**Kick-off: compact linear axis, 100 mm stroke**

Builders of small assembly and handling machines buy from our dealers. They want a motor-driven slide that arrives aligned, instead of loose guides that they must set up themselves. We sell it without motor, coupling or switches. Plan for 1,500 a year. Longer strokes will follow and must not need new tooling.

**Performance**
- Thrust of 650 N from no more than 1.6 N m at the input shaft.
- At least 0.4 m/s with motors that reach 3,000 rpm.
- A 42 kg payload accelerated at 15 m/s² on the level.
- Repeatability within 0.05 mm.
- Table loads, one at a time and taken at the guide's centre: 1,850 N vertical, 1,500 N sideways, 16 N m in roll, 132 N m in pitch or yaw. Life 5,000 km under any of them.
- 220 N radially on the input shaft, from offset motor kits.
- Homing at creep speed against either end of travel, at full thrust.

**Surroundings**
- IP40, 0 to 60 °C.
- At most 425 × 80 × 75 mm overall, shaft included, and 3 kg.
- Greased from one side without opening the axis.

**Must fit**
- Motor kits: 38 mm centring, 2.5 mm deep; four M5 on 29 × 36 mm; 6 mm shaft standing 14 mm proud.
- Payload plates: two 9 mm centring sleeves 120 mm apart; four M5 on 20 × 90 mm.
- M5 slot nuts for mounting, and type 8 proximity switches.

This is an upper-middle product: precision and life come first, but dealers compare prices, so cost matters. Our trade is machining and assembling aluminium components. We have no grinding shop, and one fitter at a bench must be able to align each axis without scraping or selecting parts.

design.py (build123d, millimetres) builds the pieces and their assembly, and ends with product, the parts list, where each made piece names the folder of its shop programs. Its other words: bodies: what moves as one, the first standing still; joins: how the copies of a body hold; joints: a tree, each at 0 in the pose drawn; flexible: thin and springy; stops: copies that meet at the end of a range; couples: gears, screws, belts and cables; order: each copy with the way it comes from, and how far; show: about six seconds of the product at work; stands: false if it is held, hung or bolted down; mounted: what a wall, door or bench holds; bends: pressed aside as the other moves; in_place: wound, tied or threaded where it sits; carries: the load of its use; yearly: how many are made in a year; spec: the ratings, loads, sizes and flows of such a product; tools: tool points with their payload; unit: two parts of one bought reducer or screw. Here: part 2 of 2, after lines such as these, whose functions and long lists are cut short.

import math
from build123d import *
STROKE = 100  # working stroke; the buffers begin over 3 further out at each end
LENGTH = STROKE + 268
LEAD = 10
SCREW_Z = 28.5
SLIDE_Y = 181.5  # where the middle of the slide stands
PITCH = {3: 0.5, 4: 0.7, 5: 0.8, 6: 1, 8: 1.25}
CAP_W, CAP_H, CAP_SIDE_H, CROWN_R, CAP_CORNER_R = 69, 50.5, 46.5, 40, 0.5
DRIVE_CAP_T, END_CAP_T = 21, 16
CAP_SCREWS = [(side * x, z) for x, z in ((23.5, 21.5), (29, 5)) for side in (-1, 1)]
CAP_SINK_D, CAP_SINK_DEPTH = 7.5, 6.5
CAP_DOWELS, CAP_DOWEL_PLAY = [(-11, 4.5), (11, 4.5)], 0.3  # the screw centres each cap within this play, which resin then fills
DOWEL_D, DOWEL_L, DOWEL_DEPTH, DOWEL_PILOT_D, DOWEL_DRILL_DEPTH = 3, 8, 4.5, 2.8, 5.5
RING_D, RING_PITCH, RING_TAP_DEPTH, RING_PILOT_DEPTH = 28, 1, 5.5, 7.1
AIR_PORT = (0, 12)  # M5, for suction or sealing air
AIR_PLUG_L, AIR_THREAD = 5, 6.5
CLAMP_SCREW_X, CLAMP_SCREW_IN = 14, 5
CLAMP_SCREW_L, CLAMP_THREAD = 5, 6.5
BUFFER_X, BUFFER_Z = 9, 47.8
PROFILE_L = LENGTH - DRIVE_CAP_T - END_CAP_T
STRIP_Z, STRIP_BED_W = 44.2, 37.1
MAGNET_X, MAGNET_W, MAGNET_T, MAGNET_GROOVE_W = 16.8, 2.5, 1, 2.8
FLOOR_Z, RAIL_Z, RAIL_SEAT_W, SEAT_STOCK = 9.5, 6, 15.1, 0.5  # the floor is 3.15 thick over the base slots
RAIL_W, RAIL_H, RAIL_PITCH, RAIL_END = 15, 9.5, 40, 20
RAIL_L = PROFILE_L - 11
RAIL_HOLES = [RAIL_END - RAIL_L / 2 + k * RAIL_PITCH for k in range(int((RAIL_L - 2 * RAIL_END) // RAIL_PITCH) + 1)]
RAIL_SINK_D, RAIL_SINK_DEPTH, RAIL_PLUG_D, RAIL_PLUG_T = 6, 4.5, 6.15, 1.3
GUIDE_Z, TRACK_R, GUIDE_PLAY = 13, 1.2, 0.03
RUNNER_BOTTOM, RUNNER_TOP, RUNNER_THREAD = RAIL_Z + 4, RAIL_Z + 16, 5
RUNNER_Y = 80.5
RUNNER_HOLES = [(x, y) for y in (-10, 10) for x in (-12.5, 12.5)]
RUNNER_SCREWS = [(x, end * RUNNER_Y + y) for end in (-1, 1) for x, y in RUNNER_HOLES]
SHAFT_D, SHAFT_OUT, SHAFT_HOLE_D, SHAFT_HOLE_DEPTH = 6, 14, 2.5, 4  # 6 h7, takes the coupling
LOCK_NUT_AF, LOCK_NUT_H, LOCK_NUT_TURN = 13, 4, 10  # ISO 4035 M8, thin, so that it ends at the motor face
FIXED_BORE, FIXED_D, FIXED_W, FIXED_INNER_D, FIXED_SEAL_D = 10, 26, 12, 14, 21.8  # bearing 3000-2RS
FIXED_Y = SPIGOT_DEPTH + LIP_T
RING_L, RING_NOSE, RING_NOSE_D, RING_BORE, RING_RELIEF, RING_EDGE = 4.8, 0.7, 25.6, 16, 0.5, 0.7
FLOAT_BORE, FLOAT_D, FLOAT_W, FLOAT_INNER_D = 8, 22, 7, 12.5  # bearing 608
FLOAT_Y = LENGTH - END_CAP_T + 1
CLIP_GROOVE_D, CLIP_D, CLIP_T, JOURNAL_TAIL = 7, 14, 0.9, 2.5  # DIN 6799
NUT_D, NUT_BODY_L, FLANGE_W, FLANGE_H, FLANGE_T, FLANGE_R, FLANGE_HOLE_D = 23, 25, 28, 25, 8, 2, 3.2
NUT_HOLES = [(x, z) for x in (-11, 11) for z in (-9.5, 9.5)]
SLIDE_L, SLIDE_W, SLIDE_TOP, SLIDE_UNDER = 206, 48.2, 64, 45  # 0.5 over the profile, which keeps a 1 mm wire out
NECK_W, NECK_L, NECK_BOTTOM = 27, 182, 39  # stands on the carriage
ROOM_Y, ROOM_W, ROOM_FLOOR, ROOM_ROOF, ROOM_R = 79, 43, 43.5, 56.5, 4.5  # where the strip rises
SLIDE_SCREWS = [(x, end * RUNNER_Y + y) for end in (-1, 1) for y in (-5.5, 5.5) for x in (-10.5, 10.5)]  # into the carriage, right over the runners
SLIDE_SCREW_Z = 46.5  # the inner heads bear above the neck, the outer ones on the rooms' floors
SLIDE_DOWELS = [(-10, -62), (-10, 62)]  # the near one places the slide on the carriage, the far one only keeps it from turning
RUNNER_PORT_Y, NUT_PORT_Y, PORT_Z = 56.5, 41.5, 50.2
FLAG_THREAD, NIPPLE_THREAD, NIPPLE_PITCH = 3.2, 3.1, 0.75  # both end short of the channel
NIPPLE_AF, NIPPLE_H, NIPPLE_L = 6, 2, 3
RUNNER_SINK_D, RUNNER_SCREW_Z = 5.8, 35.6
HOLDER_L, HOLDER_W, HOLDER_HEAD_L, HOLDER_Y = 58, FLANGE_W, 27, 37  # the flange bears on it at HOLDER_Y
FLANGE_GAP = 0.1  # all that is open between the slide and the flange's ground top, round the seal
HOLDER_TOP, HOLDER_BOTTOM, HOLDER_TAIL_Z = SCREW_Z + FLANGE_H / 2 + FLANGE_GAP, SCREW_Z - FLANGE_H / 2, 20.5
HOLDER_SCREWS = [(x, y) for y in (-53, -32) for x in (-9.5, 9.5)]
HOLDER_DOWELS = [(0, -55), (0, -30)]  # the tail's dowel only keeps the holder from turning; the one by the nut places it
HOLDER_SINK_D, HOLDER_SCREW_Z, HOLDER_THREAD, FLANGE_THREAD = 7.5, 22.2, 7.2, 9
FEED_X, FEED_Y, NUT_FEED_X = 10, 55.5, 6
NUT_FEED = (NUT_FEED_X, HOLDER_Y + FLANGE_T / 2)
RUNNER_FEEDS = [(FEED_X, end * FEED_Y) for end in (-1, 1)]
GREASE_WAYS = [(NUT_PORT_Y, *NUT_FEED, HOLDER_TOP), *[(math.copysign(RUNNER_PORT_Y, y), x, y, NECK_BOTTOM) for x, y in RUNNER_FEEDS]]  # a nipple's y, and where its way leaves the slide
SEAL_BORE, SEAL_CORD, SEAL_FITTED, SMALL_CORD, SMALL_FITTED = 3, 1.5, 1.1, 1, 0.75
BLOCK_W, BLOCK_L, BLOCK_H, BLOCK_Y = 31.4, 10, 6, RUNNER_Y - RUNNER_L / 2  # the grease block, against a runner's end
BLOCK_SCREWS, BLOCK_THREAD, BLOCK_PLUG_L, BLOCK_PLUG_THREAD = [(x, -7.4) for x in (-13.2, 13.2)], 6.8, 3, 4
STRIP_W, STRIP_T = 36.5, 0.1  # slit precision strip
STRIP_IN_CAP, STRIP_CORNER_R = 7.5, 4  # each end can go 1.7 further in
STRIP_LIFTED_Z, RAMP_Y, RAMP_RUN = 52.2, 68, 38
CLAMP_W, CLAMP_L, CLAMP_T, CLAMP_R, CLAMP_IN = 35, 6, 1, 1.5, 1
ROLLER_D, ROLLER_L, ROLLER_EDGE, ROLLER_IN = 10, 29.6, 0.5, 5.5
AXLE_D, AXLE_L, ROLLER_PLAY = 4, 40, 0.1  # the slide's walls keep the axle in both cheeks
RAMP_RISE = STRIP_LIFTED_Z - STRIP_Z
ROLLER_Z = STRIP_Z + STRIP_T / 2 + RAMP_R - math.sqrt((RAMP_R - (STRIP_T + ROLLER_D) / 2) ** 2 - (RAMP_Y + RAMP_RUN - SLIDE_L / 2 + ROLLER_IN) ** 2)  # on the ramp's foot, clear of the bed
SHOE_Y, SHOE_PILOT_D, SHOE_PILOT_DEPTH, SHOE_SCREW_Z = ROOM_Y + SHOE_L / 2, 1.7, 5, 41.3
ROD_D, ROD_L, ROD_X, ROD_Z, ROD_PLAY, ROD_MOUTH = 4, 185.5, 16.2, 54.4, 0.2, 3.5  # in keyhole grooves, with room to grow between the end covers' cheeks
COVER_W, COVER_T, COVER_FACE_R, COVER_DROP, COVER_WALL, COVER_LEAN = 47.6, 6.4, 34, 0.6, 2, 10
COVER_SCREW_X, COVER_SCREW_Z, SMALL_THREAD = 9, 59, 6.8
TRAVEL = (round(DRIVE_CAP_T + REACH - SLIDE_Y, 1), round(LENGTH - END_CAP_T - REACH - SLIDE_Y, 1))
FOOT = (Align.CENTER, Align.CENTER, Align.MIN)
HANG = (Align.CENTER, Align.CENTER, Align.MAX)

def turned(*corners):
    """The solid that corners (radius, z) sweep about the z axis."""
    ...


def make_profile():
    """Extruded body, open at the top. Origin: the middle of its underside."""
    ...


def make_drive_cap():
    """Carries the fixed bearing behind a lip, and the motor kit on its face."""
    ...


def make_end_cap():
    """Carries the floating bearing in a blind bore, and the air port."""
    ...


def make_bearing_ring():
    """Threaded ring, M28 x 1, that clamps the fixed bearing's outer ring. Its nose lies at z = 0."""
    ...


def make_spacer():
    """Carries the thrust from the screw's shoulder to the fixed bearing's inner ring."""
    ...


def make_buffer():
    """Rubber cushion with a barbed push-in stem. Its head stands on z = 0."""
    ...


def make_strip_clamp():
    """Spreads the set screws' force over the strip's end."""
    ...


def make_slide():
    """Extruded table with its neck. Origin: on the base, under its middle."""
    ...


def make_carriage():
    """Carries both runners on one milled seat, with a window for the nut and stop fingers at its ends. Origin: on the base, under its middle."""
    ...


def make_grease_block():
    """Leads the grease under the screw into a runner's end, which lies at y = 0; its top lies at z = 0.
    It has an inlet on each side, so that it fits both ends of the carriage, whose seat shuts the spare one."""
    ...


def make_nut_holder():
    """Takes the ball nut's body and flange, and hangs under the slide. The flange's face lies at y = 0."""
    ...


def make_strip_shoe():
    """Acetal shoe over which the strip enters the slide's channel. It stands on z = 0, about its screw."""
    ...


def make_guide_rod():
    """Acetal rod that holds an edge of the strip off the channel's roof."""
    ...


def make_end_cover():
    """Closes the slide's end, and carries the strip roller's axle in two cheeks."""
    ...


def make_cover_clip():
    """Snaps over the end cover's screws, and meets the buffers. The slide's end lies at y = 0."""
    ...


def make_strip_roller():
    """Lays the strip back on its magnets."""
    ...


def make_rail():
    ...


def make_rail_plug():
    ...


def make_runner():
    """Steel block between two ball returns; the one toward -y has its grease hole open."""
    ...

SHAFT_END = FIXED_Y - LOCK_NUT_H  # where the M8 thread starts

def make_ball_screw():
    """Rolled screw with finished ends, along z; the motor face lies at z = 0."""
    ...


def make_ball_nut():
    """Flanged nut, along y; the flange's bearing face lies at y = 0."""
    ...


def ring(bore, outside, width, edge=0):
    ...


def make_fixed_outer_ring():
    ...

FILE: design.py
def make_fixed_inner_ring():
    return ring(FIXED_BORE, FIXED_INNER_D, FIXED_W)


def make_fixed_seals():
    return ring(FIXED_INNER_D + 0.1, FIXED_SEAL_D, FIXED_W - 0.6)


def make_floating_outer_ring():
    return ring(FLOAT_INNER_D + 0.1, FLOAT_D, FLOAT_W, 0.3)


def make_floating_inner_ring():
    return ring(FLOAT_BORE, FLOAT_INNER_D, FLOAT_W)


def make_cover_strip():
    """The strip as it lies, lifted through the slide. Origin: on its bed, under the slide's middle."""
    near, far = DRIVE_CAP_T - STRIP_IN_CAP - SLIDE_Y, LENGTH - END_CAP_T + STRIP_IN_CAP - SLIDE_Y
    foot, half = RAMP_Y + RAMP_RUN, STRIP_T / 2
    with BuildPart() as part:
        with BuildSketch(Plane.YZ):
            with BuildLine() as middle:
                path = Line((near, half), (-foot, half))
                for point in ((-foot + RAMP_RUN / 2, half + RAMP_RISE / 2), (-RAMP_Y, half + RAMP_RISE)):
                    path = TangentArc(path @ 1, point, tangent=path % 1)
                path = Line(path @ 1, (RAMP_Y, half + RAMP_RISE))
                for point in ((foot - RAMP_RUN / 2, half + RAMP_RISE / 2), (foot, half)):
                    path = TangentArc(path @ 1, point, tangent=path % 1)
                Line(path @ 1, (far, half))
            trace(line_width=STRIP_T)
        extrude(amount=STRIP_W / 2, both=True)
        ends = part.edges().filter_by(Axis.Z).group_by(Axis.Y)
        fillet(ends[0] + ends[-1], STRIP_CORNER_R)
    return part.part


def make_magnet_strip():
    with BuildPart() as part:
        Box(MAGNET_W, PROFILE_L - 1, MAGNET_T, align=HANG)
    return part.part


# ---------------------------------------------------------------- bought: fasteners and fittings
def cap_screw(size, length):
    head, key = {3: (5.5, 2.5), 4: (7, 3)}[size]
    r, tip, edge = size / 2, 0.12 * size, 0.1 * size
    blank = turned((0, -length), (r - tip, -length), (r, tip - length), (r, 0), (head / 2, 0), (head / 2, size - edge), (head / 2 - edge, size), (0, size))
    with BuildPart() as part:
        add(blank)
        with BuildSketch(Plane.XY.offset(size)):
            RegularPolygon(key / 2, 6, major_radius=False)
        extrude(amount=-0.55 * size, mode=Mode.SUBTRACT)
    return part.part


def set_screw(size, length):
    r, tip = size / 2, 0.12 * size
    blank = turned((0, -length), (r - tip, -length), (r, tip - length), (r, 0), (0, 0))
    with BuildPart() as part:
        add(blank)
        with BuildSketch():
            RegularPolygon(size / 4, 6, major_radius=False)
        extrude(amount=-0.39 * size, mode=Mode.SUBTRACT)
    return part.part


def dowel_pin(d, length):
    with BuildPart() as part:
        Cylinder(d / 2, length, align=FOOT)
        chamfer(part.faces().filter_by(Axis.Z).edges(), d / 10)
    return part.part


def make_lock_nut():
    flat, corner = LOCK_NUT_AF / 2, LOCK_NUT_AF / math.sqrt(3) + 0.1
    crown = turned((4, 0), (flat - 0.2, 0), (corner, 0.7), (corner, LOCK_NUT_H - 0.7), (flat - 0.2, LOCK_NUT_H), (4, LOCK_NUT_H))
    with BuildPart() as part:
        with BuildSketch():
            RegularPolygon(flat, 6, major_radius=False)
        extrude(amount=LOCK_NUT_H)
        add(crown, mode=Mode.INTERSECT)
    return part.part


def make_e_clip():
    with BuildPart() as part:
        with BuildSketch():
            Circle(CLIP_D / 2)
            Circle(CLIP_GROOVE_D / 2, mode=Mode.SUBTRACT)
            Rectangle(CLIP_D, 0.84 * CLIP_GROOVE_D, align=(Align.MIN, Align.CENTER), mode=Mode.SUBTRACT)
        extrude(amount=CLIP_T)
    return part.part


def tapping_screw(d, length):
    """Pan head, with a cross recess."""
    blank = turned((0, -length), (0.1 * d, -length), (d / 2, 0.8 * d - length), (d / 2, 0), (0.95 * d, 0), (0.95 * d, 0.48 * d), (0.64 * d, 0.83 * d), (0, 0.83 * d))
    with BuildPart() as part:
        add(blank)
        with BuildSketch(Plane.XY.offset(0.83 * d)):
            Rectangle(d, 0.2 * d)
            Rectangle(0.2 * d, d)
        extrude(amount=-0.4 * d, mode=Mode.SUBTRACT)
    return part.part


def o_ring(bore, cord):
    with BuildPart() as part:
        Torus((bore + cord) / 2, cord / 2)
    return part.part


def make_grease_nipple():
    """Flush nipple with a funnel and a check ball; its taper thread points to -z."""
    crown = turned((0.8, -NIPPLE_L), (2.5, -NIPPLE_L), (3, 0.5 - NIPPLE_L), (3, 0), (3.5, 0), (3.5, NIPPLE_H - 0.9), (2.5, NIPPLE_H), (1.8, NIPPLE_H), (0.8, NIPPLE_H - 0.9))
    with BuildPart() as part:
        with BuildSketch():
            RegularPolygon(NIPPLE_AF / 2 + 0.01, 6, major_radius=False, rotation=30)
        extrude(amount=NIPPLE_L, both=True)
        add(crown, mode=Mode.INTERSECT)
        with Locations((0, 0, NIPPLE_H - 1.4)):
            Sphere(1)
    return part.part


# ---------------------------------------------------------------- assembly
TO_FAR, TO_MOTOR, TO_RIGHT, OVER = Rot(-90, 0, 0), Rot(90, 0, 0), Rot(0, 90, 0), Rot(180, 0, 0)
PROFILE = Pos(0, DRIVE_CAP_T + PROFILE_L / 2, 0)
SLIDE = Pos(0, SLIDE_Y, 0)
HOLDER = SLIDE * Pos(0, HOLDER_Y, 0)
SLIDE_ENDS = [SLIDE * Rot(0, 0, 180), SLIDE]  # the motor's end, then the far one; +y points out of the slide
CAP_FACES = [Pos(0, DRIVE_CAP_T, 0), Pos(0, LENGTH - END_CAP_T, 0) * Rot(0, 0, 180)]  # inner faces; +y points to the slide
END_CAP = Pos(0, LENGTH, 0) * Rot(0, 0, 180)


def on_screw(y):
    return Pos(0, y, SCREW_Z) * TO_FAR


if __name__ == "__main__":
    m3x8, m3x10, m3x12, m3x16, m3x18 = (cap_screw(3, length) for length in (8, 10, 12, 16, 18))
    m4x20, m4x25, shoe_screw = cap_screw(4, 20), cap_screw(4, 25), tapping_screw(2.2, 6.5)
    dowel, axle, clamp_screw = dowel_pin(DOWEL_D, DOWEL_L), dowel_pin(AXLE_D, AXLE_L), set_screw(4, CLAMP_SCREW_L)
    plug, magnet, buffer, clamp = make_rail_plug(), make_magnet_strip(), make_buffer(), make_strip_clamp()
    runner, nipple, block, block_plug = make_runner(), make_grease_nipple(), make_grease_block(), set_screw(3, BLOCK_PLUG_L)
    seal, small_seal, rod = o_ring(SEAL_BORE, SEAL_CORD), o_ring(SEAL_BORE, SMALL_CORD), make_guide_rod()
    shoe, cover, clip, roller = make_strip_shoe(), make_end_cover(), make_cover_clip(), make_strip_roller()
    covers = [end * Pos(0, SLIDE_L / 2, 0) for end in SLIDE_ENDS]
    blocks = [end * Pos(0, BLOCK_Y, RUNNER_TOP) for end in SLIDE_ENDS]
    glands = [*[Pos(x, FEED_Y - BLOCK_Y, -SMALL_FITTED / 2) for x in (-FEED_X, FEED_X)], Pos(0, -SMALL_FITTED / 2, -BLOCK_H / 2) * TO_FAR]
    rollers = [place * Pos(0, -ROLLER_IN, ROLLER_Z) * TO_RIGHT for place in covers]
    assembly = Compound(children=[
        PROFILE * make_profile(),  # Profile-1
        PROFILE * Pos(0, 0, RAIL_Z) * make_rail(),  # Guide rail-1
        *[PROFILE * Pos(0, y, RAIL_Z + RAIL_H - RAIL_SINK_DEPTH) * m3x10 for y in RAIL_HOLES],  # Rail screw
        *[PROFILE * Pos(0, y, RAIL_Z + RAIL_H) * plug for y in RAIL_HOLES],  # Rail plug
        *[PROFILE * Pos(x, 0, STRIP_Z) * magnet for x in (-MAGNET_X, MAGNET_X)],  # Magnet strip
        Location() * make_drive_cap(),  # Drive cap-1
        END_CAP * make_end_cap(),  # End cap-1
        *[face * Pos(x, -DOWEL_L / 2, z) * TO_FAR * dowel for face in CAP_FACES for x, z in CAP_DOWELS],  # Cap dowel
        *[Pos(x, CAP_SINK_DEPTH, z) * TO_MOTOR * m4x25 for x, z in CAP_SCREWS],  # Drive cap screw
        *[END_CAP * Pos(x, CAP_SINK_DEPTH, z) * TO_MOTOR * m4x20 for x, z in CAP_SCREWS],  # End cap screw
        END_CAP * Pos(AIR_PORT[0], 0, AIR_PORT[1]) * TO_MOTOR * set_screw(5, AIR_PLUG_L),  # Air plug-1
        *[face * Pos(x, 0, BUFFER_Z) * TO_FAR * buffer for face in CAP_FACES for x in (-BUFFER_X, BUFFER_X)],  # Buffer
        SLIDE * Pos(0, 0, STRIP_Z) * make_cover_strip(),  # Cover strip-1
        *[face * Pos(0, -CLAMP_IN - CLAMP_L / 2, STRIP_Z + STRIP_T) * clamp for face in CAP_FACES],  # Strip clamp
        *[face * Pos(x, -CLAMP_SCREW_IN, STRIP_Z + STRIP_T + CLAMP_T + CLAMP_SCREW_L) * clamp_screw for face in CAP_FACES for x in (-CLAMP_SCREW_X, CLAMP_SCREW_X)],  # Clamp screw
        on_screw(FIXED_Y) * make_fixed_outer_ring(),  # Fixed bearing outer ring-1
        on_screw(FIXED_Y + 0.3) * make_fixed_seals(),  # Fixed bearing seals-1
        on_screw(FIXED_Y) * make_fixed_inner_ring(),  # Fixed bearing inner ring-1
        on_screw(FIXED_Y + FIXED_W) * make_bearing_ring(),  # Bearing ring-1
        on_screw(FLOAT_Y) * make_floating_outer_ring(),  # Floating bearing outer ring-1
        on_screw(FLOAT_Y) * make_floating_inner_ring(),  # Floating bearing inner ring-1
        on_screw(0) * make_ball_screw(),  # Ball screw-1
        on_screw(FIXED_Y + FIXED_W) * make_spacer(),  # Spacer-1
        Pos(0, FIXED_Y, SCREW_Z) * TO_MOTOR * Rot(0, 0, LOCK_NUT_TURN) * make_lock_nut(),  # Shaft nut-1
        on_screw(FLOAT_Y + FLOAT_W) * Rot(0, 0, 90) * make_e_clip(),  # Shaft clip-1
        SLIDE * make_slide(),  # Slide-1
        SLIDE * make_carriage(),  # Carriage-1
        *[SLIDE * Pos(x, y, SLIDE_SCREW_Z if abs(y) < ROOM_Y else ROOM_FLOOR) * m3x16 for x, y in SLIDE_SCREWS],  # Slide screw
        *[SLIDE * Pos(x, y, NECK_BOTTOM - DOWEL_L / 2) * dowel for x, y in SLIDE_DOWELS],  # Slide dowel
        *[end * Pos(0, RUNNER_Y, RUNNER_TOP) * runner for end in SLIDE_ENDS],  # Runner
        *[SLIDE * Pos(x, y, RUNNER_SCREW_Z) * m3x18 for x, y in RUNNER_SCREWS],  # Runner screw
        HOLDER * make_nut_holder(),  # Nut holder-1
        HOLDER * Pos(0, 0, SCREW_Z) * make_ball_nut(),  # Ball nut-1
        *[HOLDER * Pos(x, FLANGE_T, SCREW_Z + z) * TO_FAR * m3x16 for x, z in NUT_HOLES],  # Flange screw
        *[HOLDER * Pos(x, y, HOLDER_SCREW_Z) * OVER * m4x25 for x, y in HOLDER_SCREWS],  # Holder screw
        *[HOLDER * Pos(x, y, HOLDER_TOP - DOWEL_L / 2) * dowel for x, y in HOLDER_DOWELS],  # Holder dowel
        SLIDE * Pos(*NUT_FEED, HOLDER_TOP - FLANGE_GAP + SEAL_FITTED / 2) * seal,  # Nut seal-1
        *[SLIDE * Pos(x, y, NECK_BOTTOM - SEAL_FITTED / 2) * seal for x, y in RUNNER_FEEDS],  # Carriage seal
        *[place * block for place in blocks],  # Grease block
        *[place * gland * small_seal for place in blocks for gland in glands],  # Block seal
        *[place * Pos(BLOCK_W / 2, FEED_Y - BLOCK_Y, -BLOCK_H / 2) * TO_RIGHT * block_plug for place in blocks],  # Block plug
        *[place * Pos(x, y, -BLOCK_H) * OVER * m3x12 for place in blocks for x, y in BLOCK_SCREWS],  # Block screw
        *[SLIDE * Pos(SLIDE_W / 2, y, PORT_Z) * TO_RIGHT * nipple for y, _, _, _ in GREASE_WAYS],  # Grease nipple
        *[end * Pos(0, SHOE_Y, ROOM_FLOOR) * shoe for end in SLIDE_ENDS],  # Strip shoe
        *[end * Pos(0, SHOE_Y, SHOE_SCREW_Z) * OVER * shoe_screw for end in SLIDE_ENDS],  # Shoe screw
        *[SLIDE * Pos(x, 0, ROD_Z) * TO_FAR * rod for x in (-ROD_X, ROD_X)],  # Guide rod
        *[place * cover for place in covers],  # End cover
        *[place * Pos(x, COVER_WALL, COVER_SCREW_Z) * TO_FAR * m3x8 for place in covers for x in (-COVER_SCREW_X, COVER_SCREW_X)],  # Cover screw
        *[place * clip for place in covers],  # Cover clip
        *[place * roller for place in rollers],  # Strip roller
        *[place * Pos(0, 0, -AXLE_L / 2) * axle for place in rollers],  # Roller axle
    ])


def copies(piece, count, first=1):
    return [f"{piece}-{k}" for k in range(first, first + count)]


def put(names, way, travel):
    return {"put": names, "from": way, "travel": travel}


def drive_to(place, seconds):
    """One positioning move."""
    rolled = round(-math.degrees(2 * place / ROLLER_D))
    return {"move": {"slide": place, "roller 1": rolled, "roller 2": rolled}, "seconds": seconds}


def thread(male, d, pitch, start, end):
    return {"male": male, "d": d, "pitch": pitch, "from": start, "to": end}


UP, DOWN, NEAR, FAR, LEFT, RIGHT = [0, 0, 1], [0, 0, -1], [0, -1, 0], [0, 1, 0], [-1, 0, 0], [1, 0, 0]
ANODISED, BALL_SCREW = "#d9dbdc anodised aluminium", "ball screw 12 x 10, rolled, two starts, finished ends, with compact flanged nut and grease hole"
FIXED_BEARING, RUNNER_BLOCK = "double-row angular contact ball bearing 3000-2RS, 10 x 26 x 12", "miniature ball runner block PAU15AL, size 15"
SLIDE_BODY = ["Slide-1", "Carriage-1", "Nut holder-1", "Ball nut-1", *copies("Slide screw", 8), *copies("Slide dowel", 2), *copies("Runner", 2), *copies("Runner screw", 8),
              *copies("Flange screw", 4), *copies("Holder screw", 4), *copies("Holder dowel", 2), "Nut seal-1", *copies("Carriage seal", 2), *copies("Grease nipple", 3),
              *copies("Grease block", 2), *copies("Block seal", 6), *copies("Block plug", 2), *copies("Block screw", 4), *copies("Strip shoe", 2), *copies("Shoe screw", 2),
              *copies("Guide rod", 2), *copies("End cover", 2), *copies("Cover screw", 4), *copies("Cover clip", 2), *copies("Roller axle", 2)]
ENDS = ((1, NEAR, -1), (2, FAR, 1))

product = {
    "name": "Ball screw linear axis, size 70, 100 mm stroke",
    "yearly": 1500,
    "pieces": {
        "Profile": {"folder": "profile", "material": "aluminium 6063-T6", "finish": ANODISED},
        "Drive cap": {"folder": "drive_cap", "material": "aluminium 6061-T6", "finish": ANODISED, "threads": [thread(False, RING_D, RING_PITCH, [0, DRIVE_CAP_T, SCREW_Z], [0, DRIVE_CAP_T - RING_TAP_DEPTH, SCREW_Z])]},
        "End cap": {"folder": "end_cap", "material": "aluminium 6061-T6", "finish": ANODISED},
        "Slide": {"folder": "slide", "material": "aluminium 6063-T6", "finish": ANODISED,
                  "threads": [thread(False, 6, NIPPLE_PITCH, [SLIDE_W / 2, y, PORT_Z], [SLIDE_W / 2 - NIPPLE_THREAD, y, PORT_Z]) for y, _, _, _ in GREASE_WAYS]},
        "Carriage": {"folder": "carriage", "material": "aluminium 6063-T6", "finish": "aluminium"},
        "Nut holder": {"folder": "nut_holder", "material": "aluminium 6063-T6", "finish": "aluminium"},
        "Bearing ring": {"folder": "bearing_ring", "material": "free-cutting steel 11SMnPb30", "finish": "blackened steel", "threads": [thread(True, RING_D, RING_PITCH, [0, 0, RING_NOSE], [0, 0, RING_L])]},
        "Spacer": {"folder": "spacer", "material": "steel C45", "finish": "blackened steel"},
        "Strip clamp": {"folder": "strip_clamp", "material": "stainless steel 304", "finish": "stainless steel"},
        "Strip roller": {"folder": "strip_roller", "material": "acetal (POM)", "finish": "white plastic"},
        "Strip shoe": {"folder": "strip_shoe", "material": "acetal (POM)", "finish": "white plastic"},
        "End cover": {"folder": "end_cover", "material": "PA6-GF30", "finish": "#303032 plastic"},
        "Cover clip": {"folder": "cover_clip", "material": "PA6", "finish": "#0080c8 plastic"},
        "Buffer": {"folder": "buffer", "material": "rubber NBR", "finish": "black rubber"},
        "Guide rod": {"folder": "guide_rod", "material": "acetal (POM)", "finish": "white plastic"},
        "Grease block": {"folder": "grease_block", "material": "aluminium 6061-T6", "finish": "aluminium"},
        "Ball screw": {"bought": BALL_SCREW, "material": "steel", "finish": "steel", "grams": 285, "threads": [thread(True, 8, PITCH[8], [0, 0, SHAFT_END], [0, 0, FIXED_Y + 2])]},
        "Ball nut": {"bought": BALL_SCREW, "material": "steel", "finish": "steel", "grams": 90},
        "Guide rail": {"bought": f"miniature profile rail PU15, {RAIL_L} long", "material": "steel", "finish": "steel", "grams": round(1.05 * RAIL_L)},
        "Runner": {"bought": RUNNER_BLOCK, "material": "steel", "finish": "steel", "grams": 59, "threads": [thread(False, 3, PITCH[3], [x, y, 0], [x, y, -RUNNER_THREAD]) for x, y in RUNNER_HOLES]},
        "Rail plug": {"bought": "rail hole plug C3", "material": "acetal (POM)", "finish": "#2e7d4f plastic", "grams": 0.05},
        "Fixed bearing outer ring": {"bought": FIXED_BEARING, "material": "steel", "finish": "steel", "grams": 15},
        "Fixed bearing seals": {"bought": FIXED_BEARING, "finish": "#2b2b2b plastic", "grams": 5},
        "Fixed bearing inner ring": {"bought": FIXED_BEARING, "material": "steel", "finish": "steel", "grams": 7},
        "Floating bearing outer ring": {"bought": "BEARING 608"},
        "Floating bearing inner ring": {"bought": "BEARING 608"},
        "Cover strip": {"bought": f"magnetic stainless cover strip {STRIP_W} x {STRIP_T}, spring hard, edges and corners rounded, cut to length", "material": "stainless spring steel 301", "finish": "#77797a stainless steel", "grams": 10, "flexible": True},
        "Magnet strip": {"bought": f"bonded ferrite magnet strip {MAGNET_W} x {MAGNET_T}, self-adhesive", "finish": "#3a332f plastic", "grams": 3},
        "Shaft nut": {"bought": "thin hexagon nut ISO 4035 M8", "material": "steel", "finish": "zinc steel", "grams": 3, "threads": [thread(False, 8, PITCH[8], [0, 0, 0], [0, 0, LOCK_NUT_H])]},
        "Grease nipple": {"bought": "flush grease nipple M6 x 0.75 taper, short, funnel type", "material": "steel", "finish": "zinc steel", "grams": 1, "threads": [thread(True, 6, NIPPLE_PITCH, [0, 0, 0], [0, 0, -NIPPLE_L])]},
        "Nut seal": {"bought": f"ORING {SEAL_BORE}x{SEAL_CORD}"},
        "Carriage seal": {"bought": f"ORING {SEAL_BORE}x{SEAL_CORD}"},
        "Block seal": {"bought": f"ORING {SEAL_BORE}x{SMALL_CORD}"},
        "Block plug": {"bought": f"ISO4026 M3x{BLOCK_PLUG_L}"},
        "Shaft clip": {"bought": f"DIN6799 {CLIP_GROOVE_D}"},
        "Roller axle": {"bought": f"ISO2338 {AXLE_D}x{AXLE_L}"},
        "Cap dowel": {"bought": f"ISO2338 {DOWEL_D}x{DOWEL_L}"},
        "Slide dowel": {"bought": f"ISO2338 {DOWEL_D}x{DOWEL_L}"},
        "Holder dowel": {"bought": f"ISO2338 {DOWEL_D}x{DOWEL_L}"},
        "Clamp screw": {"bought": f"ISO4026 M4x{CLAMP_SCREW_L}", "finish": "zinc steel"},
        "Air plug": {"bought": f"ISO4026 M5x{AIR_PLUG_L}", "finish": "zinc steel"},
        "Drive cap screw": {"bought": "ISO4762 M4x25", "finish": "zinc steel"},
        "End cap screw": {"bought": "ISO4762 M4x20", "finish": "zinc steel"},
        "Holder screw": {"bought": "ISO4762 M4x25"},
        "Flange screw": {"bought": "ISO4762 M3x16"},
        "Rail screw": {"bought": "ISO4762 M3x10"},
        "Runner screw": {"bought": "ISO4762 M3x18"},
        "Slide screw": {"bought": "ISO4762 M3x16"},
        "Block screw": {"bought": "ISO4762 M3x12"},
        "Shoe screw": {"bought": "TAPPING 2.2x6.5"},
        "Cover screw": {"bought": "ISO4762 M3x8"},
    },
    "bodies": {
        "frame": ["Profile-1"],
        "slide": SLIDE_BODY,
        "screw": ["Ball screw-1", "Spacer-1", "Shaft nut-1", "Shaft clip-1", "Fixed bearing inner ring-1", "Floating bearing inner ring-1"],
        "roller 1": ["Strip roller-1"],
        "roller 2": ["Strip roller-2"],
    },
    "joins": [
        *[[plug, "Guide rail-1", "press"] for plug in copies("Rail plug", len(RAIL_HOLES))],
        *[[magnet, "Profile-1", "glue"] for magnet in copies("Magnet strip", 2)],
        *[[dowel, "Profile-1", "press"] for dowel in copies("Cap dowel", 4)],
        *[[dowel, "Drive cap-1", "glue"] for dowel in copies("Cap dowel", 2)],
        *[[dowel, "End cap-1", "glue"] for dowel in copies("Cap dowel", 2, 3)],
        *[[dowel, "Slide-1", "press"] for dowel in copies("Holder dowel", 2) + copies("Slide dowel", 2)],
        *[[buffer, "Drive cap-1", "press"] for buffer in copies("Buffer", 2)],
        *[[buffer, "End cap-1", "press"] for buffer in copies("Buffer", 2, 3)],
        *[[f"Roller axle-{k}", f"End cover-{k}", "press"] for k in (1, 2)],
        *[[f"Cover clip-{k}", f"End cover-{k}", "snap"] for k in (1, 2)],
        ["Floating bearing inner ring-1", "Ball screw-1", "press"],
    ],

    "joints": [
        {"name": "slide", "type": "slide", "on": "frame", "moves": "slide", "at": [0, SLIDE_Y, GUIDE_Z], "axis": FAR, "range": list(TRAVEL)},
        {"name": "input shaft", "type": "hinge", "on": "frame", "moves": "screw", "at": [0, FIXED_Y + FIXED_W / 2, SCREW_Z], "axis": NEAR},
        *[{"name": f"roller {k}", "type": "hinge", "on": "slide", "moves": f"roller {k}", "at": [0, SLIDE_Y + end * (SLIDE_L / 2 - ROLLER_IN), ROLLER_Z], "axis": RIGHT} for k, _, end in ENDS],
    ],
    # Both buffers of a cap meet the clip first and cushion the slide; the carriage's fingers end the travel
    "stops": [
        {"joint": "slide", "at": TRAVEL[0], "between": ["Carriage-1", "Drive cap-1"]},
        {"joint": "slide", "at": TRAVEL[1], "between": ["Carriage-1", "End cap-1"]},
    ],
    "couples": [{"follows": "input shaft", "drive": "slide", "ratio": 360 / LEAD, "between": ["Ball screw-1", "Ball nut-1"], "unit": True}],
    "bends": [
        *[[f"Buffer-{n}", f"Cover clip-{k}"] for k in (1, 2) for n in (2 * k - 1, 2 * k)],
        *[["Cover strip-1", f"{name}-{k}"] for name in ("Strip shoe", "Strip roller") for k in (1, 2)],
        *[["Cover strip-1", piece] for piece in ("Slide-1", *copies("Slide screw", 8), *(f"{name}-{k}" for name in ("Shoe screw", "Roller axle", "End cover") for k in (1, 2)))],
    ],
    # Socket screws take 1.3 N m (M3), 2.8 N m (M4) or 0.2 N m (on plastics, and the strip's clamp screws), and the bearing ring 6 N m, all with medium threadlocker.
    # Nipples and plugs take thread sealant. Joins list neither
    "order": [
        {"put": ["Profile-1"]},
        put(copies("Magnet strip", 2), UP, 10),
        put(["Guide rail-1"], UP, 45),
        put(copies("Rail screw", len(RAIL_HOLES)), UP, 45),
        put(copies("Rail plug", len(RAIL_HOLES)), UP, 40),
        put(copies("Cap dowel", 2), NEAR, 10),
        put(copies("Cap dowel", 2, 3), FAR, 10),
        {"group": "spindle", "steps": [
            {"put": ["Ball screw-1", "Ball nut-1"]},
            put(["Nut holder-1"], NEAR, 240),
            put(copies("Flange screw", 4), FAR, 25),
        ]},
        {"group": "table", "steps": [
            {"put": ["Slide-1"]},
            put(copies("Grease nipple", 3), RIGHT, 10),
            *[step for k, way, _ in ENDS for step in (put([f"Strip shoe-{k}"], way, 30), put([f"Shoe screw-{k}"], DOWN, 15))],
            put(copies("Guide rod", 2), FAR, SLIDE_L),
            put(copies("Holder dowel", 2) + copies("Slide dowel", 2), DOWN, 15),
            put(["Nut seal-1"], DOWN, 10),
        ]},
        {"group": "carriage", "steps": [
            {"put": ["Carriage-1"]},
            put(["@spindle"], DOWN, 30),  # it lies in V-blocks until the slide holds it
            *[step for k, way, end in ENDS for step in (
                {"group": f"feed {k}", "steps": [
                    {"put": [f"Grease block-{k}"]},
                    put([f"Block plug-{k}"], RIGHT if end > 0 else LEFT, 6),
                    put(copies("Block seal", 2, 3 * k - 2), UP, 5),
                    put([f"Block seal-{3 * k}"], way, 5),
                ]},
                put([f"@feed {k}"], DOWN, 15),
                put(copies("Block screw", 2, 2 * k - 1), DOWN, 20),
                put([f"Runner-{k}"], way, 45),  # pushed home against the block, which shuts the gland
                put(copies("Runner screw", 4, 4 * k - 3), UP, 25))],
            put(copies("Carriage seal", 2), UP, 5),
            put(["@table"], UP, 15),
            put(copies("Slide screw", 8), UP, 40),
            put(copies("Holder screw", 4), DOWN, 40),  # with the slot's left flank held against its dowel, as when the nut's seat was bored
        ]},
        put(["@carriage"], FAR, LENGTH + 5),
        {"put": ["Cover strip-1"], "in_place": "threaded"},
        *[step for k, way, _ in ENDS for step in (
            {"group": f"cover {k}", "steps": [{"put": [f"End cover-{k}"]}, put([f"Strip roller-{k}"], DOWN, 20), put([f"Roller axle-{k}"], RIGHT, 45)]},
            put([f"@cover {k}"], way, 15),
            put(copies("Cover screw", 2, 2 * k - 1), way, 15),
            put([f"Cover clip-{k}"], way, 12))],
        put(["Spacer-1"], NEAR, 40),
        {"group": "drive end", "steps": [
            {"put": ["Drive cap-1"]},
            put(["Fixed bearing outer ring-1", "Fixed bearing seals-1", "Fixed bearing inner ring-1"], FAR, 25),
            put(["Bearing ring-1"], FAR, 12),
            put(copies("Buffer", 2), FAR, 10),
        ]},
        # Each cap goes onto its waxed dowels with gap-filling resin in its holes. The slide is run up to it, so that the nut
        # centres its bearing on the guide; then its screws are tightened, and the resin sets into a fit that finds the place again.
        put(["@drive end"], NEAR, 45),
        put(copies("Drive cap screw", 4), NEAR, 35),
        put(["Shaft nut-1"], NEAR, 22),  # 5 N m, with medium threadlocker, while a collet holds the far journal
        put(["Floating bearing outer ring-1", "Floating bearing inner ring-1"], FAR, 15),
        put(["Shaft clip-1"], UP, 20),
        {"group": "far end", "steps": [{"put": ["End cap-1"]}, put(copies("Buffer", 2, 3), NEAR, 10), put(["Air plug-1"], FAR, 10)]},
        put(["@far end"], FAR, 20),
        put(copies("End cap screw", 4), FAR, 30),
        put(["Strip clamp-1"], FAR, 12),
        put(["Strip clamp-2"], NEAR, 12),
        put(copies("Clamp screw", 2), UP, 10),
        put(copies("Clamp screw", 2, 3), UP, 10),  # once a stroke toward this end has rolled the strip flat onto its magnets and its spare length into the slot
    ],
    "show": [drive_to(-45, 1.5), drive_to(25, 2), drive_to(-25, 1.5), drive_to(0, 1)],
    # The axis is sold bare: motor, brake, encoder, switches and their cables are the buyer's, so it has no drive and no electrics.
    "tools": [{"on": "Slide-1", "at": [0, SLIDE_Y, SLIDE_TOP], "payload_kg": 42}],
    "carries": [{"on": ["Slide-1"], "newtons": 1850}],
    "stands": False,
    "mounted": ["Profile-1"],  # by the buyer's slot nuts or side clamps
    "spec": {
        "grams": 2170 + 33 * STROKE // 10,
        "size": [LENGTH + SHAFT_OUT, CAP_W, SLIDE_TOP],
        "ip": 40,
        "loads": [
            {"joint": "slide", "newtons": 650},
            {"joint": "input shaft", "newton_metres": 1.6},
            {"on": "Slide-1", "newtons": 1500, "way": RIGHT, "at": [0, SLIDE_Y, GUIDE_Z]},
            {"on": "Slide-1", "newtons": 1850, "way": UP, "at": [0, SLIDE_Y, SLIDE_TOP]},
            {"on": "Slide-1", "newtons": round(16000 / (SLIDE_TOP - GUIDE_Z)), "way": RIGHT, "at": [0, SLIDE_Y, SLIDE_TOP]},
            {"on": "Slide-1", "newtons": round(132000 / RUNNER_Y), "way": DOWN, "at": [0, SLIDE_Y + RUNNER_Y, SLIDE_TOP]},
            {"on": "Slide-1", "newtons": round(132000 / (SLIDE_L / 2)), "way": RIGHT, "at": [0, SLIDE_Y + SLIDE_L / 2, GUIDE_Z]},
            {"on": "Ball screw-1", "newtons": 220, "way": DOWN, "at": [0, (SHAFT_END - SHAFT_OUT) / 2, SCREW_Z]},
        ],
        "work": [{"drive": "input shaft", "by": "motor", "out": "slide", "travel": STROKE, "newtons": 650, "rated": 1600}],  # the buyer's motor gives this torque
    },
}
